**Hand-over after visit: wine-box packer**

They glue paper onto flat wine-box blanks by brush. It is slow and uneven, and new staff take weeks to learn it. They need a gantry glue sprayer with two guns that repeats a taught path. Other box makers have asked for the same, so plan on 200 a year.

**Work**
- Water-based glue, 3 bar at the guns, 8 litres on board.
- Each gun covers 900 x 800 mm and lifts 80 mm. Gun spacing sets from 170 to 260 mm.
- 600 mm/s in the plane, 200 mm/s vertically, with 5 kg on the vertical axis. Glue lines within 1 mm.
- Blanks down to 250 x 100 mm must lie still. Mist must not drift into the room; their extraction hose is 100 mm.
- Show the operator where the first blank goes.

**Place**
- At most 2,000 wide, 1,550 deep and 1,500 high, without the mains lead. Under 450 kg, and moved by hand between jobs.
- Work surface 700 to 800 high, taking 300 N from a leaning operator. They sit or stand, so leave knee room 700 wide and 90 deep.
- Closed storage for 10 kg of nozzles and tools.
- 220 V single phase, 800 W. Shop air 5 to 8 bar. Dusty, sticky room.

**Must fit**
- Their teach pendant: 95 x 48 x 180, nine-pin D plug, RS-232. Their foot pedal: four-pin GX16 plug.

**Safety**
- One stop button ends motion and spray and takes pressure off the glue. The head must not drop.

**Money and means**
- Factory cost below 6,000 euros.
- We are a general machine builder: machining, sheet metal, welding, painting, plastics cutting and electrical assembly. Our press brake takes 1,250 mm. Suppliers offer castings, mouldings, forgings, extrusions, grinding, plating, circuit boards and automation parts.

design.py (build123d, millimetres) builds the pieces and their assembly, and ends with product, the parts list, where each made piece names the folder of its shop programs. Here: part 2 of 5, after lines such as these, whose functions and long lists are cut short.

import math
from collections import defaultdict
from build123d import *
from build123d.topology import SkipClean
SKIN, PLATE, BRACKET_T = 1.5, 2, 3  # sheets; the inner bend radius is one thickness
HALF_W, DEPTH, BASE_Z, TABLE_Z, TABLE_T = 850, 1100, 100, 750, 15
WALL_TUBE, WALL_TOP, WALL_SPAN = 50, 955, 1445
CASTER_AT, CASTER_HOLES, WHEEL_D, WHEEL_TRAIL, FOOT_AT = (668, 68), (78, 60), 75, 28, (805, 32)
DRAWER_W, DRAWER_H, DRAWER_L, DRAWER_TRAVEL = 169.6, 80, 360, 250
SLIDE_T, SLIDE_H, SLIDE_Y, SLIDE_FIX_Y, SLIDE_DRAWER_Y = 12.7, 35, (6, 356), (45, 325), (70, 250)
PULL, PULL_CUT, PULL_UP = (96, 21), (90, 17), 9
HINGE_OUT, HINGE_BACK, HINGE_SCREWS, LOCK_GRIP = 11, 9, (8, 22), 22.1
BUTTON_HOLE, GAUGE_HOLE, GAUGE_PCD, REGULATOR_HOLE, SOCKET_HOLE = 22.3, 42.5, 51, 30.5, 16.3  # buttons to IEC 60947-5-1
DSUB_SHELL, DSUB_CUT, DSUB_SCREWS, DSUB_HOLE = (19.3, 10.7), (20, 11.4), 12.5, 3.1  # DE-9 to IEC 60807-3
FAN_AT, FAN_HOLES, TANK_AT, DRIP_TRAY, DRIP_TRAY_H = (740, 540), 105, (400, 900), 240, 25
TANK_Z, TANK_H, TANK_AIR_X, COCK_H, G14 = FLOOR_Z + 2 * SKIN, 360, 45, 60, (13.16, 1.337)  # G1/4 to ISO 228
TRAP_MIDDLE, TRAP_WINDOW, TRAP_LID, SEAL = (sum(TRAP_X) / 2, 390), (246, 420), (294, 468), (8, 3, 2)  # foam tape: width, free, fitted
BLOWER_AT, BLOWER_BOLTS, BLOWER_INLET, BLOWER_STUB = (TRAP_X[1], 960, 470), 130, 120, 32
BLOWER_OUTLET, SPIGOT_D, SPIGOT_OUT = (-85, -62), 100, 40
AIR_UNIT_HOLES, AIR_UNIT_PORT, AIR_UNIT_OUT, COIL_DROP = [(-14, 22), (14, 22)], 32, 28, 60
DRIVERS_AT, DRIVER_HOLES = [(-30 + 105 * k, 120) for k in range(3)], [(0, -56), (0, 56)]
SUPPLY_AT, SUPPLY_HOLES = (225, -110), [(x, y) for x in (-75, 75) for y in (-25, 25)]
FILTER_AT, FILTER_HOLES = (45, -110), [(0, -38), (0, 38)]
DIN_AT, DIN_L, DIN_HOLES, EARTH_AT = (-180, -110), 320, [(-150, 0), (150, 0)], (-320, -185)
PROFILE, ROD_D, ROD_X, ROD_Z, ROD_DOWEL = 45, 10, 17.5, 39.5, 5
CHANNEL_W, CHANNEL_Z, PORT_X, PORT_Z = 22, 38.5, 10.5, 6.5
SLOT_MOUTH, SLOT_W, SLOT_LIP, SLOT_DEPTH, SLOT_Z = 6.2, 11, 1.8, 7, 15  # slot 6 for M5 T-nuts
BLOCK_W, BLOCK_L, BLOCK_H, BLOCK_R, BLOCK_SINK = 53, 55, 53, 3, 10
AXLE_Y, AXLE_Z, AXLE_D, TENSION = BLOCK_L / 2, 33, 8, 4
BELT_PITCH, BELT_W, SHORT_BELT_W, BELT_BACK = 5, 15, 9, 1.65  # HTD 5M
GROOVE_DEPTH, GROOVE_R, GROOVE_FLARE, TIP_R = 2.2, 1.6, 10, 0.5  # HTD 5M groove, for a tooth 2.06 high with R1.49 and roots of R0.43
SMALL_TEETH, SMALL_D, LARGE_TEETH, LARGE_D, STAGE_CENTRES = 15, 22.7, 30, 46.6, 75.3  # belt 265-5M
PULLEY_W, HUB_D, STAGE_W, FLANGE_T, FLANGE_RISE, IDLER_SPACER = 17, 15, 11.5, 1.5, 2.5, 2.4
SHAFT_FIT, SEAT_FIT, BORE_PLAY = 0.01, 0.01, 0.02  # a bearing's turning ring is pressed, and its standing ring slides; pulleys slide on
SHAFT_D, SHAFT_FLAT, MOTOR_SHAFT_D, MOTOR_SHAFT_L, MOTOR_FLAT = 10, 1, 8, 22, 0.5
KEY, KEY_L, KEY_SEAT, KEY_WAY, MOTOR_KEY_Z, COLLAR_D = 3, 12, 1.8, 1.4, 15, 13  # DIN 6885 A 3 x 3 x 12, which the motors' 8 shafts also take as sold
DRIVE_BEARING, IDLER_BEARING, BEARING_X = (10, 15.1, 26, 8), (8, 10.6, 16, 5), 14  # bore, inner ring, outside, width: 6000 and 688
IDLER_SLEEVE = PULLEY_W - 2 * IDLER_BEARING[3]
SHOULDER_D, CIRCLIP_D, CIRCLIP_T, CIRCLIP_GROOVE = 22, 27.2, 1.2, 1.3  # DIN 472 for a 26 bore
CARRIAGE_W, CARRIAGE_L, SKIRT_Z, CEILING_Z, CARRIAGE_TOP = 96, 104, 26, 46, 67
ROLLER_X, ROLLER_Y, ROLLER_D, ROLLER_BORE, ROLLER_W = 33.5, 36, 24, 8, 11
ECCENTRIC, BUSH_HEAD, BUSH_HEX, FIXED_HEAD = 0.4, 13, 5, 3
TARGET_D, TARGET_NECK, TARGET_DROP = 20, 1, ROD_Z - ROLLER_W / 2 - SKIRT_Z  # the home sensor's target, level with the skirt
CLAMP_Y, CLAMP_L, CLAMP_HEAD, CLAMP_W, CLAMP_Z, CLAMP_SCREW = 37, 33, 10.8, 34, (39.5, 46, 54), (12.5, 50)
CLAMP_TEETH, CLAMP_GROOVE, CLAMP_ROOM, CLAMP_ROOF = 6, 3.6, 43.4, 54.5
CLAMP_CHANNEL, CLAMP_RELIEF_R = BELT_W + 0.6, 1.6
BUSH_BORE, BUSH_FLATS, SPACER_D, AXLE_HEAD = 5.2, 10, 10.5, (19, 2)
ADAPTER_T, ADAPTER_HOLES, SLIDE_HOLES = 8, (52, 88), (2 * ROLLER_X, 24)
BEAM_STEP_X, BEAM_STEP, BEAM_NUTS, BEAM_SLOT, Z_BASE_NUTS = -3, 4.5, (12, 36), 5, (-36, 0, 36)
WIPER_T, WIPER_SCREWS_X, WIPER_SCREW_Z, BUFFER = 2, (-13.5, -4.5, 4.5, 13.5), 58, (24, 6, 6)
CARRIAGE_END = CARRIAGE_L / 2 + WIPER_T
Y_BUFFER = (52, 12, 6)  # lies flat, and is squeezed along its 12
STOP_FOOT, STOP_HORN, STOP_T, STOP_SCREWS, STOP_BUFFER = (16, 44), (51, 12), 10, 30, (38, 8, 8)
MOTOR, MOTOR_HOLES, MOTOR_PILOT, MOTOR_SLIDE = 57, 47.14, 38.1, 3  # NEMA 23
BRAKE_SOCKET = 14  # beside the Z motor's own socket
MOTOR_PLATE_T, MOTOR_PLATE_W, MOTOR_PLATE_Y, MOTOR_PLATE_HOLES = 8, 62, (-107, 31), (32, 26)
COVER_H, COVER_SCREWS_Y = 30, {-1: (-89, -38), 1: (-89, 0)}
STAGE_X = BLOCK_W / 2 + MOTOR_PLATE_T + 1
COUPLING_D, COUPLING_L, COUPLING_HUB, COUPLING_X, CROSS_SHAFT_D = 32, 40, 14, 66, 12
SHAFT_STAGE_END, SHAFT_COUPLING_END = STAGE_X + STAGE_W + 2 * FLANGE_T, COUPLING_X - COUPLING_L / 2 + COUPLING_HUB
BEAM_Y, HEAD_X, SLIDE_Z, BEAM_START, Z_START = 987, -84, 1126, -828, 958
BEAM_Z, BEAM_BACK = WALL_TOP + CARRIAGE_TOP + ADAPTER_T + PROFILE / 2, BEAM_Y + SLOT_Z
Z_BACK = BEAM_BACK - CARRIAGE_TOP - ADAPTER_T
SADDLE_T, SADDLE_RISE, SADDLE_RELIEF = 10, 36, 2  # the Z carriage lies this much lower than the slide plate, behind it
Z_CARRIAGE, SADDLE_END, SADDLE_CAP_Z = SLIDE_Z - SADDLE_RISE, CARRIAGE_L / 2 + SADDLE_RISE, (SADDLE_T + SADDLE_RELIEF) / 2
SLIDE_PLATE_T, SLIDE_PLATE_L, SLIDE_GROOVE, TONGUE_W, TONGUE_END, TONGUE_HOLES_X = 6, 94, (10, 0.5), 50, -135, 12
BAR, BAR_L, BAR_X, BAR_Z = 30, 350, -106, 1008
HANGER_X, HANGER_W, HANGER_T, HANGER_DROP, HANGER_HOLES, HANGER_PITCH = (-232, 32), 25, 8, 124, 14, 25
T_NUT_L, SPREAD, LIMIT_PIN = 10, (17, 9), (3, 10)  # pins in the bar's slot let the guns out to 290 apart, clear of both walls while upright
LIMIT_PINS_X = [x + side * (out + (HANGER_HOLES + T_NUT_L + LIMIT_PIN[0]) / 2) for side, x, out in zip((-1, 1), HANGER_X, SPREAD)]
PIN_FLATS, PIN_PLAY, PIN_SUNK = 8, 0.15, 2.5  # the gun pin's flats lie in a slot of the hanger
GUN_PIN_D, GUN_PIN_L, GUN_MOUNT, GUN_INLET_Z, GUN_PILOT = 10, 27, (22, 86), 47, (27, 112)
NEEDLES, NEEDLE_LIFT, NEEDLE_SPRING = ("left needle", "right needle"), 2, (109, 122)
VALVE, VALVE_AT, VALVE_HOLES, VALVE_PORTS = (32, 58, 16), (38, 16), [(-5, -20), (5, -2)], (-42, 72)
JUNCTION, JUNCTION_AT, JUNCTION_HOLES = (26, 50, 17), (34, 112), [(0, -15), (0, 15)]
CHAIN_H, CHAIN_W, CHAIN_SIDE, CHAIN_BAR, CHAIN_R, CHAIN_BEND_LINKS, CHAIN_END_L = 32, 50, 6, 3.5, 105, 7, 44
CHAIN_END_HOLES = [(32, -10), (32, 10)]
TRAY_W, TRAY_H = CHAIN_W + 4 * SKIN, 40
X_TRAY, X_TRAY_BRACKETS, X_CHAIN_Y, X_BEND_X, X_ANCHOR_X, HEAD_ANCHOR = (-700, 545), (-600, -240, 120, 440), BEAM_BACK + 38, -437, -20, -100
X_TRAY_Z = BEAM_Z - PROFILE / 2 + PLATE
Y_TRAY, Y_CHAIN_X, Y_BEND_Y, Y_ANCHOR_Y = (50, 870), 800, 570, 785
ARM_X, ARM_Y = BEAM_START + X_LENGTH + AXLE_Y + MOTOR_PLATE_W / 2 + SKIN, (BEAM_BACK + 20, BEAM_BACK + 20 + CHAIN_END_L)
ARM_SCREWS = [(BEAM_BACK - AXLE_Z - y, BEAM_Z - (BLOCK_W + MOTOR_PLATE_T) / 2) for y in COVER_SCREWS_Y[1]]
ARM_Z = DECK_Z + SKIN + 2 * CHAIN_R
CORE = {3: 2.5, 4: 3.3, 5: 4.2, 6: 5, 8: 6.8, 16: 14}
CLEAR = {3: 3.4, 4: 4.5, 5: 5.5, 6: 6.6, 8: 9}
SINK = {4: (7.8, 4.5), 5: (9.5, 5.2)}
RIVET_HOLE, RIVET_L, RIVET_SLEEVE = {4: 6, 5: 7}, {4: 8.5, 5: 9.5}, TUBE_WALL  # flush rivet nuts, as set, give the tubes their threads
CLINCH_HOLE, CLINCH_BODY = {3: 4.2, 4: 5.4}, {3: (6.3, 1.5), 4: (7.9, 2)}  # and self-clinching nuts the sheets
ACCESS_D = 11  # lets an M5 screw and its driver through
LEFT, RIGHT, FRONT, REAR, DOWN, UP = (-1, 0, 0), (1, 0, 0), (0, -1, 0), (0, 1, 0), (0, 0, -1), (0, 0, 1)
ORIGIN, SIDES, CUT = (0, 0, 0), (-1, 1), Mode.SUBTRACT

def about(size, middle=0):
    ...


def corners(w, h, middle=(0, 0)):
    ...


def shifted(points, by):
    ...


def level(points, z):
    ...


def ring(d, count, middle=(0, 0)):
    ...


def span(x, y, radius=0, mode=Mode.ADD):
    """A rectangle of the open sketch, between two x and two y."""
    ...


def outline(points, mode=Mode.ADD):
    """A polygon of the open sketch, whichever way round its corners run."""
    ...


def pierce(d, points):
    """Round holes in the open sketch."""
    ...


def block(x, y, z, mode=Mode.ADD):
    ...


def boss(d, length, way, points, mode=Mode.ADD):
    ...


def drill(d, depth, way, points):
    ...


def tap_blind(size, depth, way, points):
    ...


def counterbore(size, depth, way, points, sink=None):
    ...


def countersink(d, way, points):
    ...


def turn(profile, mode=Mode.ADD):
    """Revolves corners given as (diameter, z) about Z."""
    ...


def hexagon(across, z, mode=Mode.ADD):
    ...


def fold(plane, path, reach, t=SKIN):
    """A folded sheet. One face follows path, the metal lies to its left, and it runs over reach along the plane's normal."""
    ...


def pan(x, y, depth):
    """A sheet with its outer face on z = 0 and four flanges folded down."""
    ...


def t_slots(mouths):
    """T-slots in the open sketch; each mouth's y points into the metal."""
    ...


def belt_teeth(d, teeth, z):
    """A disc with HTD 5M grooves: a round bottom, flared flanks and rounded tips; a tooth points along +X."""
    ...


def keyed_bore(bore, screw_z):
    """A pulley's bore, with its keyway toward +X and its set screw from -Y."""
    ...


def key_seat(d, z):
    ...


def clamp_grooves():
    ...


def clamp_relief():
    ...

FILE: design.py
def make_belt_clamp():
    """Six teeth of the belt's end are laid in its tongue in the open; slid in, the carriage's roof keeps them there"""
    with BuildPart() as clamp:
        low, wing, top = CLAMP_Z
        seat = CEILING_Z - BELT_BACK
        with BuildSketch(Plane.XZ):
            span(about(CHANNEL_W - 2), (low, wing))
            span(about(CLAMP_W), (wing, top))
            span(about(CLAMP_CHANNEL), (seat, top), mode=CUT)
            pierce(CLEAR[4], [(side * CLAMP_SCREW[0], CLAMP_SCREW[1]) for side in SIDES])
        extrude(amount=-CLAMP_HEAD)
        with BuildSketch(Plane.YZ):
            span((-CLAMP_L, 0), (low, seat))
            for y in clamp_grooves():
                span(about(CLAMP_GROOVE, y), (seat - GROOVE_DEPTH, seat), mode=CUT)
        extrude(amount=CHANNEL_W / 2 - 1, both=True)
        with BuildSketch(Plane.XY.offset(seat)):  # room for the next teeth, so that the belt leaves straight
            span(about(CLAMP_CHANNEL), clamp_relief(), CLAMP_RELIEF_R)
        extrude(amount=-GROOVE_DEPTH, mode=CUT)
    return clamp.part


def make_wiper():
    with BuildPart() as wiper:
        with BuildSketch(Plane.XZ):
            span(about(CARRIAGE_W), (SKIRT_Z, CARRIAGE_TOP), 1)
            span(about(PROFILE + 1), (0, PROFILE + 0.4), ROD_D / 2 + 0.5, CUT)
            span(about(BELT_W + 2), (0, CEILING_Z + 0.5), mode=CUT)
            pierce(CLEAR[3], [(x, WIPER_SCREW_Z) for x in WIPER_SCREWS_X])
        extrude(amount=WIPER_T / 2, both=True)
    return wiper.part


def rubber_pad(size):
    with BuildPart() as pad:
        with BuildSketch():
            RectangleRounded(*size[:2], 1)
        extrude(amount=size[2])
    return pad.part


def make_buffer():
    return rubber_pad(BUFFER)


def make_y_buffer():
    """A pair of them stops the beam from full speed"""
    return rubber_pad(Y_BUFFER)


def make_stop_buffer():
    """The carriage's cheek meets all of it: 1.1 MPa at the X motor's stall"""
    return rubber_pad(STOP_BUFFER)


def make_end_stop():
    """Its foot lies on a side slot, and its horn stands in the way of the carriage's cheek"""
    with BuildPart() as stop:
        with BuildSketch() as plan:
            RectangleRounded(*STOP_FOOT, 1)
            span((0, STOP_HORN[0]), about(STOP_HORN[1]), 1)
            fillet([plan.vertices().sort_by_distance((STOP_FOOT[0] / 2, y))[0] for y in about(STOP_HORN[1])], 3.5)
        extrude(amount=STOP_T)
        counterbore(5, STOP_T, DOWN, [(0, y, STOP_T) for y in about(STOP_SCREWS)])
    return stop.part


def bush_body(head):
    d, top = ROLLER_BORE - 0.02, ROLLER_W - 0.2
    turn([(0, -head), (BUSH_FLATS - 0.2, -head), (BUSH_FLATS - 0.2, 0), (d, 0), (d, top - 0.3), (d - 0.6, top), (0, top)])


def make_roller_bush():
    """Eccentric. Its hexagon stands below the skirt, where a 10 spanner sets and holds it while its screw is tightened"""
    with BuildPart() as bush:
        bush_body(BUSH_HEAD)
        hexagon(BUSH_FLATS, (-BUSH_HEAD, BUSH_HEX - BUSH_HEAD))
        drill(BUSH_BORE, ROLLER_W + BUSH_HEAD, UP, [(0, ECCENTRIC, -BUSH_HEAD)])
    return bush.part


def make_fixed_bush():
    """The two rollers on these square the carriage to its rail, and the home sensor sees the wide head"""
    with BuildPart() as bush:
        bush_body(TARGET_NECK)
        boss(TARGET_D, TARGET_DROP - TARGET_NECK, UP, [(0, 0, -TARGET_DROP)])
        drill(SINK[5][0], TARGET_DROP - FIXED_HEAD, UP, [(0, 0, -TARGET_DROP)])
        drill(BUSH_BORE, ROLLER_W + FIXED_HEAD, UP, [(0, 0, -FIXED_HEAD)])
    return bush.part


def make_drive_pulley():
    with BuildPart() as pulley:
        belt_teeth(SMALL_D, SMALL_TEETH, about(PULLEY_W))
        boss(HUB_D, BEARING_X, UP, [ORIGIN])
        keyed_bore(SHAFT_D + BORE_PLAY, 0)
    return pulley.part


def make_idler_pulley():
    with BuildPart() as pulley:
        belt_teeth(SMALL_D, SMALL_TEETH, about(PULLEY_W))
        seat, land = IDLER_BEARING[2] - SEAT_FIT, IDLER_SLEEVE / 2
        half = [(seat - 2, land), (seat, land), (seat, PULLEY_W / 2 - 0.3), (seat + 0.6, PULLEY_W / 2), (0, PULLEY_W / 2)]
        turn(half + [(d, -z) for d, z in half[::-1]], CUT)
    return pulley.part


def stage_pulley(d, teeth, bore):
    """A reduction pulley; the two of a stage have their flanges on opposite sides of the belt."""
    with BuildPart() as pulley:
        belt_teeth(d, teeth, (0, STAGE_W))
        boss(d + 2 * FLANGE_RISE, FLANGE_T, DOWN, [ORIGIN])
        keyed_bore(bore, STAGE_W / 2)
    return pulley.part


def make_motor_pulley():
    return stage_pulley(SMALL_D, SMALL_TEETH, MOTOR_SHAFT_D + BORE_PLAY)


def make_large_pulley():
    return stage_pulley(LARGE_D, LARGE_TEETH, SHAFT_D)


def drive_shaft(start, end, pulleys):
    """One bearing and the pulley stop on its collar, the other bearing on the pulley's hub; its ends are relieved"""
    with BuildPart() as shaft:
        d, seat, reach = SHAFT_D - BORE_PLAY, SHAFT_D + SHAFT_FIT, BEARING_X + DRIVE_BEARING[3]
        middle = [(seat, -reach), (seat, -BEARING_X), (COLLAR_D, -BEARING_X), (COLLAR_D, -PULLEY_W / 2), (seat, -PULLEY_W / 2), (seat, reach)]
        turn([(0, start), (d - 1, start), (d, start + 0.5), (d, -reach), *middle, (d, reach), (d, end - 0.5), (d - 1, end), (0, end)])
        for z in pulleys:
            block(about(SHAFT_D), (-SHAFT_D, SHAFT_FLAT - SHAFT_D / 2), about(8, z), CUT)
            key_seat(SHAFT_D, z)
    return shaft.part


STAGE_SCREW_X = STAGE_X + FLANGE_T + STAGE_W / 2
SHAFTS = {
    "Drive shaft": (-BLOCK_W / 2 + 1, SHAFT_STAGE_END, (0, STAGE_SCREW_X)),
    "Left Y shaft": (-BLOCK_W / 2 + 1, SHAFT_COUPLING_END, (0,)),
    "Right Y shaft": (-SHAFT_COUPLING_END, SHAFT_STAGE_END, (0, STAGE_SCREW_X)),
}


def make_drive_shaft():
    return drive_shaft(*SHAFTS["Drive shaft"])


def make_left_y_shaft():
    return drive_shaft(*SHAFTS["Left Y shaft"])


def make_right_y_shaft():
    return drive_shaft(*SHAFTS["Right Y shaft"])


def make_cross_shaft():
    with BuildPart() as shaft:
        with BuildSketch(Plane.YZ):
            Circle(CROSS_SHAFT_D / 2)
        extrude(amount=WALL_SPAN / 2 - COUPLING_X - COUPLING_L / 2 + COUPLING_HUB - 0.5, both=True)
    return shaft.part


def make_idler_axle():
    with BuildPart() as axle:
        d, end, (head, high) = AXLE_D - 0.02, BLOCK_W / 2, AXLE_HEAD
        turn([(0, -end), (d - 1, -end), (d, 0.5 - end), (d, end), (head, end), (head, end + high), (0, end + high)])
        drill(4, AXLE_D, LEFT, [(AXLE_D / 2, 0, side * ROD_X) for side in SIDES])
    return axle.part


def axle_spacer(length):
    """Bears on the inner rings only"""
    with BuildPart() as spacer:
        turn([(AXLE_D + 0.1, 0), (SPACER_D, 0), (SPACER_D, length), (AXLE_D + 0.1, length)])
    return spacer.part


def make_idler_spacer():
    return axle_spacer(IDLER_SPACER)


def make_idler_sleeve():
    return axle_spacer(IDLER_SLEEVE)


def make_motor_plate():
    """Origin on the drive shaft; the motor slides in its slots to tension the belt."""
    with BuildPart() as plate:
        with BuildSketch():
            span(about(MOTOR_PLATE_W), MOTOR_PLATE_Y, 2)
            pierce(14, [(0, 0)])
            with Locations((0, -STAGE_CENTRES)):
                SlotCenterToCenter(MOTOR_SLIDE, MOTOR_PILOT + 0.2, rotation=90, mode=CUT)
                with GridLocations(MOTOR_HOLES, MOTOR_HOLES, 2, 2):
                    SlotCenterToCenter(MOTOR_SLIDE, CLEAR[4], rotation=90, mode=CUT)
        extrude(amount=MOTOR_PLATE_T)
        counterbore(4, MOTOR_PLATE_T, DOWN, level(corners(*MOTOR_PLATE_HOLES), MOTOR_PLATE_T))
        for side in SIDES:
            tap_blind(4, 8, (-side, 0, 0), [(side * MOTOR_PLATE_W / 2, y, MOTOR_PLATE_T / 2) for y in COVER_SCREWS_Y[side]])
    return plate.part


def make_belt_cover():
    with BuildPart() as cover:
        pan(about(MOTOR_PLATE_W + 2 * SKIN), (MOTOR_PLATE_Y[0] - PLATE, MOTOR_PLATE_Y[1] + PLATE), COVER_H)
        for side in SIDES:
            drill(CLEAR[4], MOTOR_PLATE_W, (side, 0, 0), [(0, y, MOTOR_PLATE_T / 2 - COVER_H) for y in COVER_SCREWS_Y[side]])
        tips = [(0, -AXLE_Z - y, x - BLOCK_W / 2 - COVER_H) for x, y in shifted(VALVE_HOLES, VALVE_AT)]
        drill(CLEAR[4], MOTOR_PLATE_W, RIGHT, tips)  # room for the valve screws' tips
    return cover.part


def adapter(nuts, slot_length=0):
    with BuildSketch() as plan:
        RectangleRounded(CARRIAGE_W, CARRIAGE_L, 4)
        with Locations(*corners(*ADAPTER_HOLES)):
            if slot_length:
                SlotCenterToCenter(slot_length, CLEAR[5], mode=CUT)
            else:
                Circle(CLEAR[5] / 2, mode=CUT)
    extrude(plan.sketch, ADAPTER_T)
    counterbore(5, ADAPTER_T, UP, [(x, 0, 0) for x in nuts])


def make_beam_plate():
    """Its slots let the carriage find the rails' gauge; their screws are tightened last, from above."""
    with BuildPart() as plate:
        adapter(BEAM_NUTS, BEAM_SLOT)
        block((-CARRIAGE_W, BEAM_STEP_X), about(CARRIAGE_L), (ADAPTER_T - BEAM_STEP, ADAPTER_T), CUT)  # clears the beam's end block
    return plate.part


def make_z_base_plate():
    with BuildPart() as plate:
        adapter(Z_BASE_NUTS)
    return plate.part


# ================================================================ head and chain carriers
def make_saddle():
    """Lies between the Z carriage and the slide plate; its nose passes over the drive block and the belt cover"""
    with BuildPart() as saddle:
        block(about(CARRIAGE_W), (-CARRIAGE_L / 2, SADDLE_END), (0, SADDLE_T))
        block(about(CARRIAGE_W), (CARRIAGE_END, SADDLE_END), (0, SADDLE_RELIEF), CUT)
        counterbore(5, SADDLE_T, DOWN, level(corners(*SLIDE_HOLES), SADDLE_T))
        drill(5, SADDLE_T, UP, level(corners(*SLIDE_HOLES, (0, SADDLE_RISE)), 0))
        tap_blind(3, 7, FRONT, [(x, SADDLE_END, SADDLE_CAP_Z) for x in WIPER_SCREWS_X])
    return saddle.part


def make_saddle_cap():
    with BuildPart() as cap:
        with BuildSketch(Plane.XZ):
            span(about(CARRIAGE_W), (SADDLE_RELIEF, SADDLE_T), 1)
            pierce(CLEAR[3], [(x, SADDLE_CAP_Z) for x in WIPER_SCREWS_X])
        extrude(amount=-WIPER_T)
    return cap.part


def make_slide_plate():
    with BuildPart() as plate:
        with BuildSketch() as plan:
            Rectangle(CARRIAGE_W, SLIDE_PLATE_L)
            span(about(TONGUE_W), (TONGUE_END, 0))
            fillet(plan.vertices(), 4.5)
            pierce(CLEAR[5], corners(*SLIDE_HOLES) + corners(2 * ROLLER_X, 2 * ROLLER_Y))
            for x in about(2 * TONGUE_HOLES_X):
                pierce(CLEAR[5], [(x, BAR_Z - SLIDE_Z)])
                pierce(5, [(x, -72), (x, -99)])
                with Locations((x, 29), (x, -36)):
                    SlotOverall(17, CLEAR[4], rotation=90, mode=CUT)
            pierce(3, [(side * 19, -79) for side in SIDES])
        extrude(amount=SLIDE_PLATE_T)
        block(about(SLIDE_GROOVE[0]), (TONGUE_END, SLIDE_PLATE_L / 2), (SLIDE_PLATE_T - SLIDE_GROOVE[1], SLIDE_PLATE_T), CUT)
    return plate.part


def make_gun_bar():
    with BuildPart() as bar:
        with BuildSketch(Plane.YZ):
            RectangleRounded(BAR, BAR, 2)
            t_slots([Rot(0, 0, 90 * k) * Pos(0, -BAR / 2) for k in range(4)])
            pierce(CORE[8], [(0, 0)])
            pierce(CORE[5], corners(BAR - 9.5, BAR - 9.5))
        extrude(amount=BAR_L / 2, both=True)
        drill(LIMIT_PIN[0], BAR / 2, FRONT, [(x - BAR_X, 0, 0) for x in LIMIT_PINS_X])
    return bar.part


def make_hanger():
    with BuildPart() as hanger:
        with BuildSketch():
            span(about(HANGER_W), (-HANGER_DROP - 24, 7), 2)
            pierce(CLEAR[5], [(x, -HANGER_PITCH * k) for x in about(HANGER_HOLES) for k in range(3)] + [(0, -HANGER_DROP)])
        extrude(amount=HANGER_T)
        with BuildSketch(Plane.XY.offset(HANGER_T)):
            with Locations((0, -HANGER_DROP)):
                SlotCenterToCenter(PIN_FLATS, PIN_FLATS, rotation=90)
        extrude(amount=-PIN_SUNK, mode=CUT)
    return hanger.part


def make_gun_pin():
    with BuildPart() as pin:
        d = GUN_PIN_D - 0.05
        turn([(0, -PIN_SUNK), (d, -PIN_SUNK), (d, GUN_PIN_L - 1), (d - 2, GUN_PIN_L), (0, GUN_PIN_L)])
        for side in SIDES:
            block((side * (PIN_FLATS - PIN_PLAY) / 2, side * d), about(d), (-PIN_SUNK, 0.5), CUT)
        tap_blind(5, 12, UP, [(0, 0, -PIN_SUNK)])
    return pin.part


def make_head_bracket():
    """Carries the valves and the X chain's end; origin over the Z module's base."""
    with BuildPart() as bracket:
        right, chain = BLOCK_W / 2 + COVER_H, about(CHAIN_W + 4, X_CHAIN_Y - Z_BACK)
        with BuildSketch():
            span((-32, right - 2 * BRACKET_T - 1), (-42, chain[1]), 3)
            span((HEAD_ANCHOR + 20, 0), chain, 3)
        extrude(amount=BRACKET_T)
        fold(Plane.XZ, [(right, -24), (right, BRACKET_T), (0, BRACKET_T)], (-chain[0], -chain[1]), BRACKET_T)
        drill(CLEAR[4], BRACKET_T, UP, [((BLOCK_W + MOTOR_PLATE_T) / 2, -AXLE_Z - y, 0) for y in COVER_SCREWS_Y[1]])
        drill(3, BRACKET_T, UP, level(shifted(VALVE_HOLES, VALVE_AT) + shifted(JUNCTION_HOLES, JUNCTION_AT) + shifted(CHAIN_END_HOLES, (HEAD_ANCHOR, X_CHAIN_Y - Z_BACK)), 0))
    return bracket.part


def tray(reach):
    left, right = about(TRAY_W)
    fold(Plane.YZ, [(left, TRAY_H), (left, 0), (right, 0), (right, TRAY_H)], reach)


def make_x_tray():
    with BuildPart() as channel:
        tray(X_TRAY)
        drill(ACCESS_D, TRAY_W, REAR, [(x, -TRAY_W / 2, BEAM_Z - X_TRAY_Z) for x in X_TRAY_BRACKETS])  # the driver's way to the brackets
        drill(3, SKIN, UP, level(shifted(CHAIN_END_HOLES, (X_ANCHOR_X, 0)), 0))
    return channel.part


def make_y_tray():
    with BuildPart() as channel:
        tray(Y_TRAY)
        drill(3, SKIN, UP, level(shifted(CHAIN_END_HOLES, (Y_ANCHOR_Y, 0)), 0))
    return channel.part


def make_tray_bracket():
    with BuildPart() as bracket:
        fold(Plane.YZ, [(0, 12), (0, -PROFILE / 2), (X_CHAIN_Y - BEAM_BACK + 20, -PROFILE / 2)], about(30), PLATE)
        drill(CLEAR[5], PLATE, REAR, [ORIGIN])
    return bracket.part


def make_chain_arm():
    """Hangs from the X motor plate and carries the Y chain's end"""
    with BuildPart() as arm:
        (y, z), foot = ARM_SCREWS[1], ARM_Z - BRACKET_T
        with BuildSketch(Plane.YZ.offset(ARM_X)):
            span((y - 10, ARM_Y[1]), (z - 24, z + 10), 3)
        extrude(amount=BRACKET_T)
        fold(Plane.XZ, [(ARM_X, z), (ARM_X, foot), (Y_CHAIN_X + CHAIN_W / 2, foot)], (-ARM_Y[0], -ARM_Y[1]), BRACKET_T)
        drill(CLEAR[4], BRACKET_T, RIGHT, [(ARM_X, y, z) for y, z in ARM_SCREWS])
        drill(3, BRACKET_T, DOWN, [(Y_CHAIN_X + x, ARM_Y[0] + y, ARM_Z) for y, x in CHAIN_END_HOLES])
    return arm.part


# ================================================================ bought: fasteners and machine parts
SCREW_HEADS = {  # head diameter, height and key
    "Cap": ("ISO4762", {3: (5.5, 3, 2.5), 4: (7, 4, 3), 5: (8.5, 5, 4), 6: (10, 6, 5), 8: (13, 8, 6)}),
    "Button": ("ISO7380", {3: (5.7, 1.65, 2), 4: (7.6, 2.2, 2.5), 5: (9.5, 2.75, 3)}),
    "Set": ("ISO4026", {4: (4, 0, 2)}),
}


def make_screw(kind, d, length):
    head, high, key = SCREW_HEADS[kind][1][d]
    top = {
        "Cap": [(d, 0), (head, 0), (head, 0.9 * high), (0.9 * head, high), (0, high)],
        "Button": [(d, 0), (head, 0), (head, 0.15 * high), (0.9 * head, 0.4 * high), (0.45 * head, high), (0, high)],
        "Set": [(d, 0), (0, 0)],
    }[kind]
    with BuildPart() as screw:
        turn([(0, -length), (0.77 * d, -length), (d, 0.12 * d - length)] + top)
        hexagon(key, (top[-1][1] - 0.4 * d, top[-1][1]), CUT)
    return screw.part


def make_nut(d, across, high):
    with BuildPart() as nut:
        hexagon(across, (0, high))
        drill(d, high, UP, [ORIGIN])
    return nut.part


def make_lock_nut():
    with BuildPart() as nut:
        hexagon(7, (0, 3.2))
        turn([(0, 3.2), (6.6, 3.2), (5.6, 5), (0, 5)])
        drill(4, 5, UP, [ORIGIN])
    return nut.part


def make_rivet_nut(size):
    """The bulge that setting raises behind the wall is left off"""
    with BuildPart() as nut:
        boss(RIVET_HOLE[size], RIVET_L[size], DOWN, [ORIGIN])
        drill(size, RIVET_L[size], DOWN, [ORIGIN])
        drill(size + 1, RIVET_SLEEVE, DOWN, [ORIGIN])
    return nut.part


def make_clinch_nut(size):
    with BuildPart() as nut:
        d, high = CLINCH_BODY[size]
        turn([(size, -0.9), (CLINCH_HOLE[size], -0.9), (CLINCH_HOLE[size], 0), (d, 0), (d, high), (size, high)])
    return nut.part


def make_ring(bore, outside, high):
    with BuildPart() as sleeve:
        turn([(bore, 0), (outside, 0), (outside, high), (bore, high)])
    return sleeve.part


def make_t_nut(sprung=False):
    """Origin on the slot's face, the slot along Y. A sprung ball keeps it where it is set."""
    with BuildPart() as nut:
        length = (-T_NUT_L / 2, T_NUT_L if sprung else T_NUT_L / 2)
        block(about(9.6), length, (-5, -SLOT_LIP))
        block(about(5.8), length, (-SLOT_LIP, -0.5))
        drill(5, 5, DOWN, [ORIGIN])
        if sprung:
            with Locations((0, 6.5, 2.2 - SLOT_DEPTH)):
                Sphere(2.2)
    return nut.part


def make_key():
    with BuildPart() as key:
        with BuildSketch(Plane.YZ):
            SlotOverall(KEY_L, KEY, rotation=90)
        extrude(amount=KEY)
    return key.part


def make_jack_post():
    """Takes the 4-40 screw of the pendant's plug."""
    with BuildPart() as post:
        hexagon(5, (0, 5))
        boss(3, 8, DOWN, [ORIGIN])
        drill(2.85, 4, DOWN, [(0, 0, 5)])
    return post.part


def make_circlip():
    with BuildPart() as clip:
        with BuildSketch():
            Circle(CIRCLIP_D / 2)
            pierce(22.6, [(0.5, 0)])
            span((0, CIRCLIP_D), about(6), mode=CUT)
        extrude(amount=CIRCLIP_T)
    return clip.part


def make_rod(length):
    with BuildPart() as rod:
        boss(ROD_D, length + 2 * ROD_DOWEL, REAR, [(0, -ROD_DOWEL, 0)])
        chamfer(rod.edges().filter_by(GeomType.CIRCLE), 0.5)
    return rod.part


def make_roller():
    with BuildPart() as roller:
        Cylinder(ROLLER_D / 2, ROLLER_W - 0.6)
        Cylinder(6, ROLLER_W)
        Torus(ROLLER_X - ROD_X, ROD_D / 2 + 0.02, mode=CUT)
        Hole(ROLLER_BORE / 2)
    return roller.part


def make_belt(first_d, second_d, centres, width):
    """Round a pulley at the origin and one along -Y; the teeth are left off"""
    lean = math.asin((first_d - second_d) / 2 / centres)
    with BuildPart() as belt:
        with BuildSketch():
            for back, mode in ((BELT_BACK, Mode.ADD), (0, CUT)):
                a, b = first_d / 2 + back, second_d / 2 + back
                near, far = (a * math.cos(lean), -a * math.sin(lean)), (b * math.cos(lean), -centres - b * math.sin(lean))
                with BuildLine():
                    ThreePointArc(near, (0, a), (-near[0], near[1]))
                    Line((-near[0], near[1]), (-far[0], far[1]))
                    ThreePointArc((-far[0], far[1]), (0, -centres - b), far)
                    Line(far, near)
                make_face(mode=mode)
        extrude(amount=width / 2, both=True)
    return belt.part


def make_motor(length, brake=False):
    with BuildPart() as case:
        with BuildSketch():
            RectangleRounded(MOTOR, MOTOR, 4)
            pierce(5, corners(MOTOR_HOLES, MOTOR_HOLES))
        extrude(amount=-5)
        for size, z in ((MOTOR, (-5, -12)), (MOTOR - 1, (-12, 30 - length)), (MOTOR, (30 - length, 3 - length)), (MOTOR - 4, (3 - length, -length))):
            with BuildSketch(Plane.XY.offset(z[0])):  # front shield, stator, encoder or brake, and end cap
                Rectangle(size, size)
                with GridLocations(MOTOR + 4, MOTOR + 4, 2, 2):
                    RectangleRounded(22, 22, 4, mode=CUT)
            extrude(amount=z[1] - z[0])
        boss(MOTOR_PILOT, 1.6, UP, [ORIGIN])
        block(about(16), (-MOTOR / 2 - 5, 0), about(14, 16 - length))  # keyed socket
        if brake:
            boss(7, 5, FRONT, [(-BRAKE_SOCKET, -MOTOR / 2, 16 - length)])  # the brake's M8 socket
        drill(MOTOR_SHAFT_D + 0.04, length - 8, DOWN, [(0, 0, 2)])
        drill(36, length - 42, DOWN, [(0, 0, -12)])
    return case.part


def make_rotor(length):
    with BuildPart() as rotor:
        boss(MOTOR_SHAFT_D, length - 11 + MOTOR_SHAFT_L, DOWN, [(0, 0, MOTOR_SHAFT_L)])
        boss(35.4, length - 42.2, DOWN, [(0, 0, -12.1)])
        block(about(MOTOR_SHAFT_D), (MOTOR_SHAFT_D / 2 - MOTOR_FLAT, MOTOR_SHAFT_D), (6, MOTOR_SHAFT_L), CUT)
        key_seat(MOTOR_SHAFT_D, MOTOR_KEY_Z)
    return rotor.part


def coupling_jaws(start, count, angle, z, inner):
    with BuildSketch(Plane.XY.offset(z[0])) as jaws:
        with PolarLocations(0, count, start):
            rise = COUPLING_D * math.tan(math.radians(angle / 2))
            outline([(0, 0), (COUPLING_D, -rise), (COUPLING_D, rise)])
        Circle(COUPLING_D / 2 - 0.2, mode=Mode.INTERSECT)
        Circle(7, mode=inner)
    extrude(jaws.sketch, z[1] - z[0])


def make_coupling_hub(bore):
    with BuildPart() as hub:
        end, root = COUPLING_L / 2, COUPLING_L / 2 - COUPLING_HUB
        turn([(bore, root), (COUPLING_D, root), (COUPLING_D, end - 2), (COUPLING_D - 4, end), (bore, end)])
        coupling_jaws(0, 2, 50, (1 - root, root), CUT)
        block(about(1.2), (0, COUPLING_D), (root, end), CUT)
        drill(4, COUPLING_D, LEFT, [(0, 10.5, end - 7)])
        drill(CLEAR[4], COUPLING_D, RIGHT, [(0, 10.5, end - 7)])
        drill(7.4, COUPLING_D, RIGHT, [(5, 10.5, end - 7)])
    return hub.part


def make_coupling_spider():
    with BuildPart() as spider:
        coupling_jaws(45, 4, 40, about(COUPLING_L - 2 * COUPLING_HUB), Mode.ADD)
    return spider.part


def make_home_sensor():
    with BuildPart() as sensor:
        block(about(17), (-7, 7), (0, 15))
        block(about(17), (7, 21), (0, 18))
        block(about(6), (7, 21), (-1.5, 0))  # key in the slot
        drill(CLEAR[5], 15, UP, [ORIGIN])
    return sensor.part


def make_chain_bend():
    """The links that are in the drag chain's bend and next to it; origin at the bend's centre, the runs along +X."""
    step = 180 / CHAIN_BEND_LINKS
    pitch = 2 * CHAIN_R * math.sin(math.radians(step / 2))
    pins = [Vector(k * pitch, -CHAIN_R) for k in (3, 2, 1)] + [Vector(0, -CHAIN_R).rotate(Axis.Z, -k * step) for k in range(CHAIN_BEND_LINKS + 1)]
    links = [Location((a + b) / 2, math.degrees(math.atan2((b - a).Y, (b - a).X))) for a, b in zip(pins, pins[1:])]
    with BuildPart() as chain:
        for group, thickness in ((links[::2], CHAIN_SIDE), (links[1::2], CHAIN_SIDE - 1)):
            with BuildSketch(Plane.XZ.offset(CHAIN_W / 2 - CHAIN_SIDE)):
                with Locations(*group):
                    SlotCenterToCenter(pitch, CHAIN_H - 2 * (CHAIN_SIDE - thickness))
                pierce(8, pins)
                span((0, CHAIN_R), (0, 2 * CHAIN_R), mode=CUT)
            extrude(amount=thickness)
        with BuildSketch(Plane.XZ):
            with Locations(*links), GridLocations(0, CHAIN_H - CHAIN_BAR - 1.5, 1, 2):
                Rectangle(16, CHAIN_BAR - 1.5)
        extrude(amount=CHAIN_W / 2 - CHAIN_SIDE)
        mirror(about=Plane.XZ)
    return chain.part


def make_chain_end():
    with BuildPart() as end:
        block((0, CHAIN_END_L), about(CHAIN_W), (0, CHAIN_H))
        chamfer(end.edges().filter_by(Axis.Y).group_by(Axis.Z)[-1].sort_by(Axis.X)[-1], 8)
        block((0, CHAIN_END_L), about(CHAIN_W - 2 * CHAIN_SIDE), (CHAIN_BAR, CHAIN_H), CUT)
        drill(8, CHAIN_W, REAR, [(10, -CHAIN_W / 2, CHAIN_H / 2)])
        drill(CLEAR[3], CHAIN_BAR, UP, level(CHAIN_END_HOLES, 0))
    return end.part

# ================================================================ bought: spray guns (origin at the nozzle's tip) and head fittings
def make_gun_body():
    with BuildPart() as body:
        hexagon(26, (30, 56))
        turn([(0, 56), (19, 56), (19, 74), (26, 74), (26, 100), (21, 100), (21, 104), (0, 104)])
        with BuildSketch(Plane.XZ):
            span((6, 42), (70, 100), 2)
            span((14, 42), (80, GUN_PILOT[1]), 2)
        extrude(amount=11, both=True)
        lean = Vector(0, 0, 1).rotate(Axis.Y, -13)
        boss(15, 68, lean, [(-10, 0, 32)])  # air passage to the cap
        boss(6, 76, lean, [(-10, 0, 32)])
        boss(10, 7, lean, [Vector(-10, 0, 32) + lean * 74])
        block((-20, 0), about(8), (74, 96))
        drill(GUN_PIN_D, 22, REAR, [(GUN_MOUNT[0], -11, GUN_MOUNT[1])])
        countersink(16, REAR, [(GUN_MOUNT[0], -11, GUN_MOUNT[1])])
        drill(5, 20, LEFT, [(42, 0, GUN_MOUNT[1])])
        drill(3.05, 104, UP, [ORIGIN])
        drill(7, 52, UP, [ORIGIN])  # glue chamber
        drill(12, 38, UP, [ORIGIN])
        boss(15, 8, RIGHT, [(8, 0, GUN_INLET_Z)])
        drill(10, 8, LEFT, [(16, 0, GUN_INLET_Z)])
        drill(5, 16, LEFT, [(16, 0, GUN_INLET_Z)])
        drill(5, 6, DOWN, [(GUN_PILOT[0], 0, GUN_PILOT[1])])
        drill(2.5, 12, UP, [(GUN_PILOT[0], 0, 94), (7, 0, 94)])  # the pilot air's way under the piston
        drill(2, GUN_PILOT[0] - 7, RIGHT, [(7, 0, 96)])
    return body.part


def make_air_cap():
    with BuildPart() as cap:
        turn([(1, 0), (2.5, 0), (4, 5), (8, 6), (9, 14), (13, 15), (20, 22), (25, 23), (25, 30), (12, 30), (12, 37), (7, 37), (4, 8), (1, 4)])
    return cap.part


def make_gun_cylinder():
    with BuildPart() as cylinder:
        turn([(21, 100), (26, 100), (26, 124), (24, 126), (10, 126), (10, NEEDLE_SPRING[1]), (21, NEEDLE_SPRING[1])])
    return cylinder.part


def make_gun_needle():
    with BuildPart() as needle:
        turn([(0, 3), (0.8, 3), (1, 4), (2.5, 6), (3, 10), (3, 105), (20.9, 105), (20.9, NEEDLE_SPRING[0]), (5, NEEDLE_SPRING[0]), (5, 120 - NEEDLE_LIFT), (0, 120 - NEEDLE_LIFT)])
    return needle.part


def make_needle_spring():
    """Wire 1.6, 22 long when free: it shuts the needle with 50 N, and 3 bar lift it with 100 N."""
    return make_ring(12.8, 16, NEEDLE_SPRING[1] - NEEDLE_SPRING[0])


def make_gun_knob():
    with BuildPart() as knob:
        turn([(0, 120), (10, 120), (10, 126), (20, 126), (20, 135), (26, 135), (26, 149), (24, 150), (0, 150)])
        drill(1.6, 15, UP, level(ring(26.4, 20), 135))
    return knob.part


def make_glue_elbow():
    with BuildPart() as elbow:
        boss(10, 7, DOWN, [ORIGIN])
        hexagon(14, (0, 9))
        boss(15, 36, UP, [(0, 0, 9)])
        boss(18, 34, RIGHT, [(-9, 0, 39)])
        drill(5, 46, UP, [(0, 0, -7)])
        drill(8.2, 29, LEFT, [(25, 0, 39)])
    return elbow.part


def make_pilot_fitting():
    with BuildPart() as fitting:
        turn([(0, -4), (5, -4), (5, 0), (11, 0), (11, 20), (8, 20), (8, 24), (0, 24)])
        hexagon(12, (0, 8))
        drill(2.5, 28, UP, [(0, 0, -4)])
        drill(4.2, 14, DOWN, [(0, 0, 24)])
    return fitting.part


def make_y_fitting(stem, d):
    """A push-in Y for tubes of these diameters: the stem at the origin, the branches toward +Z."""
    with BuildPart() as fitting:
        boss(2 * d, 3 * d, UP, [ORIGIN])
        with BuildSketch(Plane.XY.offset(2.5 * d)):
            SlotCenterToCenter(1.8 * d, 1.6 * d)
        extrude(amount=2 * d)
        boss(1.75 * d, 2 * d, UP, [(side * 0.9 * d, 0, 4 * d) for side in SIDES])
        drill(stem, 3.5 * d, UP, [ORIGIN])
        drill(d, 3 * d, DOWN, [(side * 0.9 * d, 0, 6 * d) for side in SIDES])
    return fitting.part


def make_solenoid_valve():
    with BuildPart() as valve:
        with BuildSketch():
            RectangleRounded(*VALVE[:2], 2)
            pierce(CLEAR[3], VALVE_HOLES)
        extrude(amount=VALVE[2])
        chamfer(valve.faces().sort_by(Axis.Z)[-1].outer_wire().edges(), 1)
        for d, length in ((7, 32), (9, 20)):  # the outlet's reducer
            boss(d, length, LEFT, [(VALVE_PORTS[1], -11, VALVE[2] / 2)])
        for side, bore in zip(SIDES, (6, 4)):
            boss(12, 10, (side, 0, 0), [(side * VALVE[0] / 2, -11, VALVE[2] / 2)])
            boss(10, 26, (side, 0, 0), [(side * VALVE[0] / 2, -11, VALVE[2] / 2)])
            drill(bore, VALVE_PORTS[1], (side, 0, 0), [(side * (VALVE[0] / 2 + 2), -11, VALVE[2] / 2)])
    return valve.part


def make_junction_box():
    """Keyed sockets for the head's lead, its sensor, the pointer, the valves and the brake"""
    with BuildPart() as box:
        w, length, high = JUNCTION
        with BuildSketch():
            RectangleRounded(w, length, 1)
            pierce(CLEAR[3], JUNCTION_HOLES)
        extrude(amount=high)
        for side, row in zip(SIDES, ((-5, 5), (-8.5, 0, 8.5))):
            boss(7, 6, (0, side, 0), [(x, side * length / 2, high / 2) for x in row])
        boss(7, 6, LEFT, [(-w / 2, 0, high / 2)])
    return box.part


def make_pointer_arm():
    """Ball-jointed arm; origin on its stud's shoulder, reaching toward -X."""
    with BuildPart() as arm:
        boss(4, 6, RIGHT, [ORIGIN])
        boss(9, 5, LEFT, [ORIGIN])
        boss(5, 22, LEFT, [ORIGIN, (-54, 19, 0)])
        with BuildSketch():
            with Locations((-38, 9.5)):
                SlotCenterToCenter(36, 17, rotation=-32)
                Circle(2.5, mode=CUT)
        extrude(amount=6, both=True)
    return arm.part


def make_laser_pointer():
    with BuildPart() as pointer:
        with BuildSketch():
            span((-98, -76), (6, 26), 4)
        extrude(amount=9, both=True)
        boss(12, 34, FRONT, [(-86, 28, 0)])
        boss(6, 4, LEFT, [(-98, 12, 0), (-98, 20, 0)])
    return pointer.part


# ================================================================ bought: cabinet fittings
def make_caster_plate():
    with BuildPart() as plate:
        with BuildSketch():
            RectangleRounded(CASTER_HOLES[0] + 16, CASTER_HOLES[1] + 16, 6)
            pierce(CLEAR[6], corners(*CASTER_HOLES))
        extrude(amount=-3)
        boss(56, 11, DOWN, [ORIGIN])
    return plate.part


def make_caster_fork():
    with BuildPart() as fork:
        axle = WHEEL_D / 2 - BASE_Z
        with BuildSketch(Plane.YZ) as cheek:
            outline([(24, -11), (24, -19), (9 - WHEEL_TRAIL, axle - 10), (-10 - WHEEL_TRAIL, axle - 10), (-34, -11)])
            fillet(cheek.vertices().group_by(Axis.Y)[0], 8)
        extrude(amount=20, both=True)
        block(about(34), about(120), (-BASE_Z, -15), CUT)
        boss(10, 40, RIGHT, [(-20, -WHEEL_TRAIL, axle)])
        for side in SIDES:
            boss(14, 4, (side, 0, 0), [(side * 20, -WHEEL_TRAIL, axle)])
    return fork.part


def make_caster_wheel():
    with BuildPart() as wheel:
        Cylinder(WHEEL_D / 2, 30)
        fillet(wheel.edges().filter_by(GeomType.CIRCLE), 8)
        for side in SIDES:
            drill(50, 3, (0, 0, -side), [(0, 0, side * 15)])
        Cylinder(11, 33.6)
        Hole(5.05)
    return wheel.part


def make_levelling_foot():
    with BuildPart() as foot:
        turn([(0, 0), (80, 0), (80, 5), (70, 10), (30, 18), (22, 26), (16, 26), (16, 125), (0, 125)])
        hexagon(24, (29, 43))
    return foot.part


def make_slide_channel():
    """Fixed member of a drawer slide; its back lies on x = 0."""
    with BuildPart() as channel:
        block((0, SLIDE_T - 1.5), SLIDE_Y, about(SLIDE_H))
        block((1.2, SLIDE_T - 2.7), (SLIDE_Y[0] + 4, SLIDE_Y[1] - 2), about(SLIDE_H - 2.4), CUT)
        block((1.2, SLIDE_T), (SLIDE_Y[0], SLIDE_Y[1] - 2), about(20.2), CUT)
        drill(CLEAR[4], 2, RIGHT, [(0, y, 0) for y in SLIDE_FIX_Y])
    return channel.part


def make_slide_runner():
    with BuildPart() as runner:
        block((4, SLIDE_T), (SLIDE_Y[0], SLIDE_Y[1] - 2), about(20))
        block((1.3, SLIDE_T - 2.8), (SLIDE_Y[0] + 4 + DRAWER_TRAVEL, SLIDE_Y[1] - 2), about(SLIDE_H - 2.6))  # ball cage
        block((0, 4), SLIDE_Y, about(10), CUT)
        drill(9, SLIDE_T, RIGHT, [(0, y, 0) for y in SLIDE_FIX_Y])
        drill(4, SLIDE_T, RIGHT, [(0, y, 0) for y in SLIDE_DRAWER_Y])
    return runner.part


def make_drawer_pull():
    with BuildPart() as pull:
        with BuildSketch():
            RectangleRounded(*PULL, 1.5)
        extrude(amount=2)
        half = PULL_CUT[0] / 2 - 0.1
        block((-half, half), about(PULL_CUT[1] - 0.2), (-14, 0))
        block(about(64), about(PULL_CUT[1] - 3), (-12.5, 2), CUT)
        for side in SIDES:  # snap arms
            block((side * 34, side * (half - 1.2)), about(PULL[1]), (-12.5, 0), CUT)
            block((side * 34, side * half), about(PULL[1]), (-0.6, 0), CUT)
            with BuildSketch(Plane.XZ):
                outline([(side * half, -SKIN), (side * (half + 0.6), -SKIN), (side * half, -6)])
            extrude(amount=5, both=True)
    return pull.part


def make_hinge_base():
    with BuildPart() as base:
        boss(16, 30, DOWN, [ORIGIN])
        block((-HINGE_OUT, 0), about(16), (-30, 0))
        boss(5, 26, UP, [ORIGIN])
        drill(4, 8, RIGHT, [(-HINGE_OUT, 0, -z) for z in HINGE_SCREWS])
    return base.part


def make_hinge_leaf():
    with BuildPart() as leaf:
        boss(16, 30, UP, [ORIGIN])
        block(about(12), (-HINGE_BACK, 0), (0, 30))
        drill(5.1, 27, UP, [ORIGIN])
        drill(4, 5.8, REAR, [(0, -HINGE_BACK, z) for z in HINGE_SCREWS])
    return leaf.part


def make_lock_barrel():
    with BuildPart() as barrel:
        turn([(10.1, -22), (16, -22), (16, 0), (22, 0), (20, 3), (10.1, 3)])
    return barrel.part


def make_lock_plug():
    with BuildPart() as plug:
        turn([(0, -LOCK_GRIP), (10, -LOCK_GRIP), (10, 3.05), (14, 3.05), (14, 4.5), (0, 4.5)])
        block(about(1.5), about(8), (0, 5), CUT)
        drill(4, 8, UP, [(0, 0, -LOCK_GRIP)])
    return plug.part


def make_lock_cam():
    with BuildPart() as cam:
        with BuildSketch():
            span((-38, 8), about(16), 4)
            pierce(CLEAR[4], [(0, 0)])
        extrude(amount=-PLATE)
    return cam.part


def make_grommet(hole):
    with BuildPart() as grommet:
        turn([(hole - 5, -1.5), (hole + 4, -1.5), (hole + 4, 0), (hole, 0), (hole, SKIN), (hole + 1.5, SKIN), (hole - 1, SKIN + 2), (hole - 5, SKIN + 2)])
    return grommet.part


# ================================================================ bought: panel controls (the panel's face is z = 0, the body below)
def make_button_body():
    with BuildPart() as body:
        turn([(0, -42), (20, -42), (20, -16), (22, -16), (22, 0), (30, 0), (30, 7), (28, 10), (23, 10), (23, 4), (0, 4)])
    return body.part


def make_button_cap():
    with BuildPart() as cap:
        turn([(0, 4), (22.8, 4), (22.8, 11), (20, 12), (0, 12.5)])
    return cap.part


def make_stop_mushroom():
    with BuildPart() as head:
        turn([(0, 4), (22.8, 4), (22.8, 17), (40, 18), (40, 26), (35, 30), (0, 32)])
    return head.part


def make_isolator_plate():
    with BuildPart() as plate:
        with BuildSketch():
            RectangleRounded(64, 66, 3)
        extrude(amount=5)
        boss(62, 8, UP, [ORIGIN])
        boss(22, 12, DOWN, [ORIGIN])
    return plate.part


def make_isolator_knob():
    with BuildPart() as knob:
        turn([(0, 8), (59, 8), (57, 22), (52, 22), (51, 14), (0, 14)])
        with BuildSketch(Plane.XY.offset(14)):
            SlotOverall(56, 13, rotation=90)
        extrude(amount=22, taper=4)
        drill(6, 3, DOWN, [(0, 0, 36)])  # the handle's screw
        boss(4.5, 2, UP, [(0, 0, 33)])
        drill(6, 6, UP, [(15, -15, 8)])  # padlock hole
    return knob.part


def make_isolator_body():
    with BuildPart() as body:
        block(about(48), about(54), (-62, -SKIN))
        drill(22, 14, DOWN, [ORIGIN])
    return body.part


def make_gauge_case():
    with BuildPart() as case:
        turn([(0, -36), (12, -36), (12, -22), (42, -22), (42, 0), (58, 0), (58, 1.5), (45, 1.5), (44, 7), (41, 7), (39, 3), (41, 3), (41, 2), (0, 2)])
        drill(CLEAR[3], 2, UP, level(ring(GAUGE_PCD, 3), 0))
    return case.part


def make_gauge_dial():
    with BuildPart() as dial:
        boss(41, 1, UP, [(0, 0, 2)])
        with BuildSketch(Plane.XY.offset(3)):
            with PolarLocations(16.5, 11, -45, 297):
                Rectangle(4, 0.8)
        extrude(amount=-0.3, mode=CUT)
        with BuildSketch(Plane.XY.offset(3)):
            Circle(2.5)
            outline([(-11, -11), (6, 4), (4, 6)])
        extrude(amount=1)
    return dial.part


def make_regulator_body():
    with BuildPart() as body:
        block(about(40), about(40), (-52, -SKIN))
        boss(30, 9 + SKIN, UP, [(0, 0, -SKIN)])
        boss(14, 64, REAR, [(0, -32, -36)])
    return body.part


def make_regulator_knob():
    with BuildPart() as knob:
        turn([(0, 9), (28, 9), (27, 36), (24, 39), (0, 39)])
        drill(3, 24, DOWN, level(ring(29, 12), 39))
    return knob.part


def make_regulator_nut():
    with BuildPart() as nut:
        turn([(30, 0), (37, 0), (37, 8), (30, 8)])
        drill(3, 8, UP, level(ring(38.5, 12), 0))
    return nut.part


def make_pedal_socket():
    with BuildPart() as socket:
        turn([(0, -13), (16, -13), (16, 0), (19, 0), (19, 2), (16, 2), (16, 7), (13, 7), (13, -3), (0, -3)])
        boss(1.6, 7, UP, level(ring(6.5, 4), -3))
    return socket.part


def make_pendant_socket():
    with BuildPart() as socket:
        with BuildSketch():
            RectangleRounded(31, 12.5, 1.5)
            pierce(DSUB_HOLE, [(side * DSUB_SCREWS, 0) for side in SIDES])
        extrude(amount=1)
        for size, z in (((17, 8.4), (-9, 7)), (DSUB_SHELL, (-4.5, 0))):  # nose and solder cups; rear shell
            with BuildSketch(Plane.XY.offset(z[0])) as shell:
                Trapezoid(*size, 80, rotation=180)
                fillet(shell.vertices(), 2)
            extrude(amount=z[1] - z[0])
        drill(1.1, 5, DOWN, [(2.77 * (k - 2), 1.4, 7) for k in range(5)] + [(2.77 * (k - 1.5), -1.4, 7) for k in range(4)])
    return socket.part


def make_gland():
    with BuildPart() as gland:
        turn([(0, -8), (16, -8), (16, 0), (15.2, 0), (15.2, 5.5), (21.2, 5.5), (21.2, 19), (15.2, 25), (0, 25)])
        hexagon(19, (0, 3.5))
        drill(9, 33, UP, [(0, 0, -8)])
    return gland.part


def make_mains_plug():
    """CEE 7/7"""
    with BuildPart() as plug:
        turn([(0, 0), (12, 0), (16, 18), (36, 28), (36, 50), (0, 50)])
        boss(4.8, 19, UP, [(x, 0, 50) for x in about(19)])
    return plug.part


def make_bulkhead_fitting():
    with BuildPart() as inlet:
        turn([(0, -20), (16, -20), (16, 0), (15, 0), (15, 22), (0, 22)])
        hexagon(19, (0, 6))
        drill(8, 42, UP, [(0, 0, -20)])
    return inlet.part


# ================================================================ bought: equipment in the cabinet
def make_blower():
    """It draws about 0.16 m3/s, and 280 Pa across the bare table: 7 N on a blank of 100 x 250. The spigot takes a 100 hose."""
    with BuildPart() as blower:
        (x, z), bore = BLOWER_OUTLET, BLOWER_INLET - 4
        reach = DEPTH + SPIGOT_OUT - BLOWER_AT[1]
        turn([(0, 0), (210, 0), (210, -8), (140, -8), (140, -14), (260, -14), (260, -110), (130, -110), (130, -240), (110, -255), (0, -255)])
        boss(BLOWER_INLET, BLOWER_STUB, UP, [ORIGIN])
        boss(SPIGOT_D, reach, REAR, [(x, 0, z)])
        turn([(0, BLOWER_STUB), (bore, BLOWER_STUB), (bore, -18), (254, -18), (254, -106), (0, -106)], CUT)
        drill(SPIGOT_D - 3, reach, REAR, [(x, 60, z)])
        with BuildSketch(Plane((x, reach - 10, z), x_dir=RIGHT, z_dir=REAR)):  # finger guard
            with GridLocations(10, 0, 9, 1):
                Rectangle(1.2, SPIGOT_D)
            Circle(SPIGOT_D / 2 - 1, mode=Mode.INTERSECT)
        extrude(amount=4)
        drill(6, 8, DOWN, level(corners(BLOWER_BOLTS, BLOWER_BOLTS), 0))
        block((55, 95), about(60), (-200, -140))  # terminal box
    return blower.part


def make_mist_filter():
    """A washable mesh cartridge; the band clip on its neck grips the blower's inlet."""
    with BuildPart() as cartridge:
        neck = [(BLOWER_INLET, 0), (128, 0), (128, 6), (130, 6), (130, 18), (128, 18), (128, 25)]
        turn(neck + [(200, 25), (200, 145), (0, 145), (0, 141), (160, 141), (160, 29), (BLOWER_INLET, 29)])
    return cartridge.part


def make_lid_seal():
    with BuildPart() as seal:
        with BuildSketch(Plane.XZ):
            with Locations(TRAP_MIDDLE):
                RectangleRounded(*(size + 2 * SEAL[0] for size in TRAP_WINDOW), 4 + SEAL[0])
                RectangleRounded(*TRAP_WINDOW, 4, mode=CUT)
        extrude(amount=-SEAL[1])
    return seal.part


def make_glue_tank():
    with BuildPart() as tank:
        turn([(0, 0), (230, 0), (230, 290), (270, 290), (270, 310), (200, 310), (140, 325), (0, 325)])
        turn([(0, 4), (224, 4), (224, 300), (0, 300)], CUT)
        boss(22, 30, UP, level(ring(246, 4), 310))  # lid clamps
        boss(18, 35, DOWN, [(x, 0, TANK_H) for x in (0, TANK_AIR_X, -TANK_AIR_X)])  # glue outlet, air inlet, relief valve
        boss(12, 290, DOWN, [(0, 0, 305)])
        drill(8, 350, DOWN, [(0, 0, TANK_H), (TANK_AIR_X, 0, TANK_H)])
        drill(G14[0], 12, DOWN, [(0, 0, TANK_H)])
    return tank.part


def make_glue_cock():
    with BuildPart() as cock:
        boss(G14[0], 9, DOWN, [ORIGIN])
        hexagon(21, (0, 40))
        boss(14, COCK_H, UP, [ORIGIN])
        boss(10, 18, REAR, [(0, 0, 20)])
        block(about(10), (18, 24), (12, 50))  # lever
        drill(8, COCK_H + 9, DOWN, [(0, 0, COCK_H)])
    return cock.part


def make_cabinet_fan():
    with BuildPart() as fan:
        with BuildSketch():
            RectangleRounded(120, 120, 6)
            Circle(57, mode=CUT)
            Circle(22)
            with PolarLocations(38, 4, 45):
                Rectangle(42, 4)
            pierce(4, corners(FAN_HOLES, FAN_HOLES))
        extrude(amount=25)
    return fan.part


def make_stepper_driver():
    with BuildPart() as driver:
        block(about(76), about(122), (0, 4))
        block(about(76), about(102), (4, 34))
        block((-48, -38), (-46, -4), (12, 26))  # supply and motor plugs
        block((-48, -38), (4, 46), (12, 26))  # signal and encoder plugs
        drill(CLEAR[4], 4, UP, level(DRIVER_HOLES, 0))
    return driver.part


def make_motor_supply():
    with BuildPart() as supply:
        block(about(215), about(115), (0, 30))
        block((-108, -92), about(90), (16, 30), CUT)
        drill(58, 2, DOWN, [(50, 0, 30)])
        drill(4, 6, UP, level(SUPPLY_HOLES, 0))
    return supply.part


def make_mains_filter():
    with BuildPart() as can:
        block(about(20), about(88), (0, 1))
        block(about(50), about(62), (0, 30))
        drill(CLEAR[4], 1, UP, level(FILTER_HOLES, 0))
    return can.part


def air_unit():
    """Bracket, body and push-in ports of a G1/4 air service unit."""
    block(about(40), (0, 30), (0, PLATE))
    block(about(40), about(28), (0, 48))
    for d, mode in ((14, Mode.ADD), (8, CUT)):
        boss(d, 2 * AIR_UNIT_PORT, RIGHT, [(-AIR_UNIT_PORT, 0, AIR_UNIT_OUT)], mode)
    drill(CLEAR[4], PLATE, UP, level(AIR_UNIT_HOLES, 0))


def make_air_filter():
    with BuildPart() as unit:
        air_unit()
        boss(36, 85, FRONT, [(0, -14, AIR_UNIT_OUT)])
        boss(10, 100, FRONT, [(0, -14, AIR_UNIT_OUT)])  # drain
    return unit.part


def make_shut_off_valve():
    with BuildPart() as unit:
        air_unit()
        boss(26, 4, UP, [(0, 0, 48)])
        block(about(36), about(8), (52, 62))
    return unit.part


def make_dump_valve():
    with BuildPart() as unit:
        air_unit()
        block(about(22), (-COIL_DROP, -14), about(30, AIR_UNIT_OUT))
        boss(12, 22, UP, [(0, 0, 48)])  # silencer
    return unit.part


def make_din_rail():
    """EN 60715, 35 x 7.5."""
    with BuildPart() as rail:
        with BuildSketch(Plane.YZ):
            half = [(13.5, 0), (13.5, 6.5), (17.5, 6.5), (17.5, 7.5), (12.5, 7.5), (12.5, 1)]
            outline(half + [(-y, z) for y, z in half[::-1]])
        extrude(amount=DIN_L / 2, both=True)
        drill(CLEAR[4], 1, UP, level(DIN_HOLES, 0))
    return rail.part


def make_din_unit(width, height, depth):
    with BuildPart() as unit:
        block(about(width), about(height), (3, depth - 18))
        block(about(width), about(min(45, height - 20)), (3, depth))
        block(about(width), about(35), (6.5, 7.5), CUT)
        block(about(width), about(33.8), (3, 6.5), CUT)
        count = max(round(width / 12), 1)
        drill(5, 5, DOWN, [(width / count * (k + 0.5) - width / 2, side * (height / 2 - 5), depth - 18) for k in range(count) for side in SIDES])
    return unit.part


DIN_UNITS = {  # place along the rail, and size
    "Breaker": (-118, (36, 82, 75)),
    "Terminal block": (-60, (72, 50, 48)),
    "Contactor": (4, (45, 76, 86)),
    "Blower relay": (46, (28, 76, 68)),
    "Logic supply": (90, (40, 90, 100)),
}


# ================================================================ where each copy stands, on which body, and in which order it goes in
places, bodies, joins, order = defaultdict(list), defaultdict(list, frame=[]), [], []
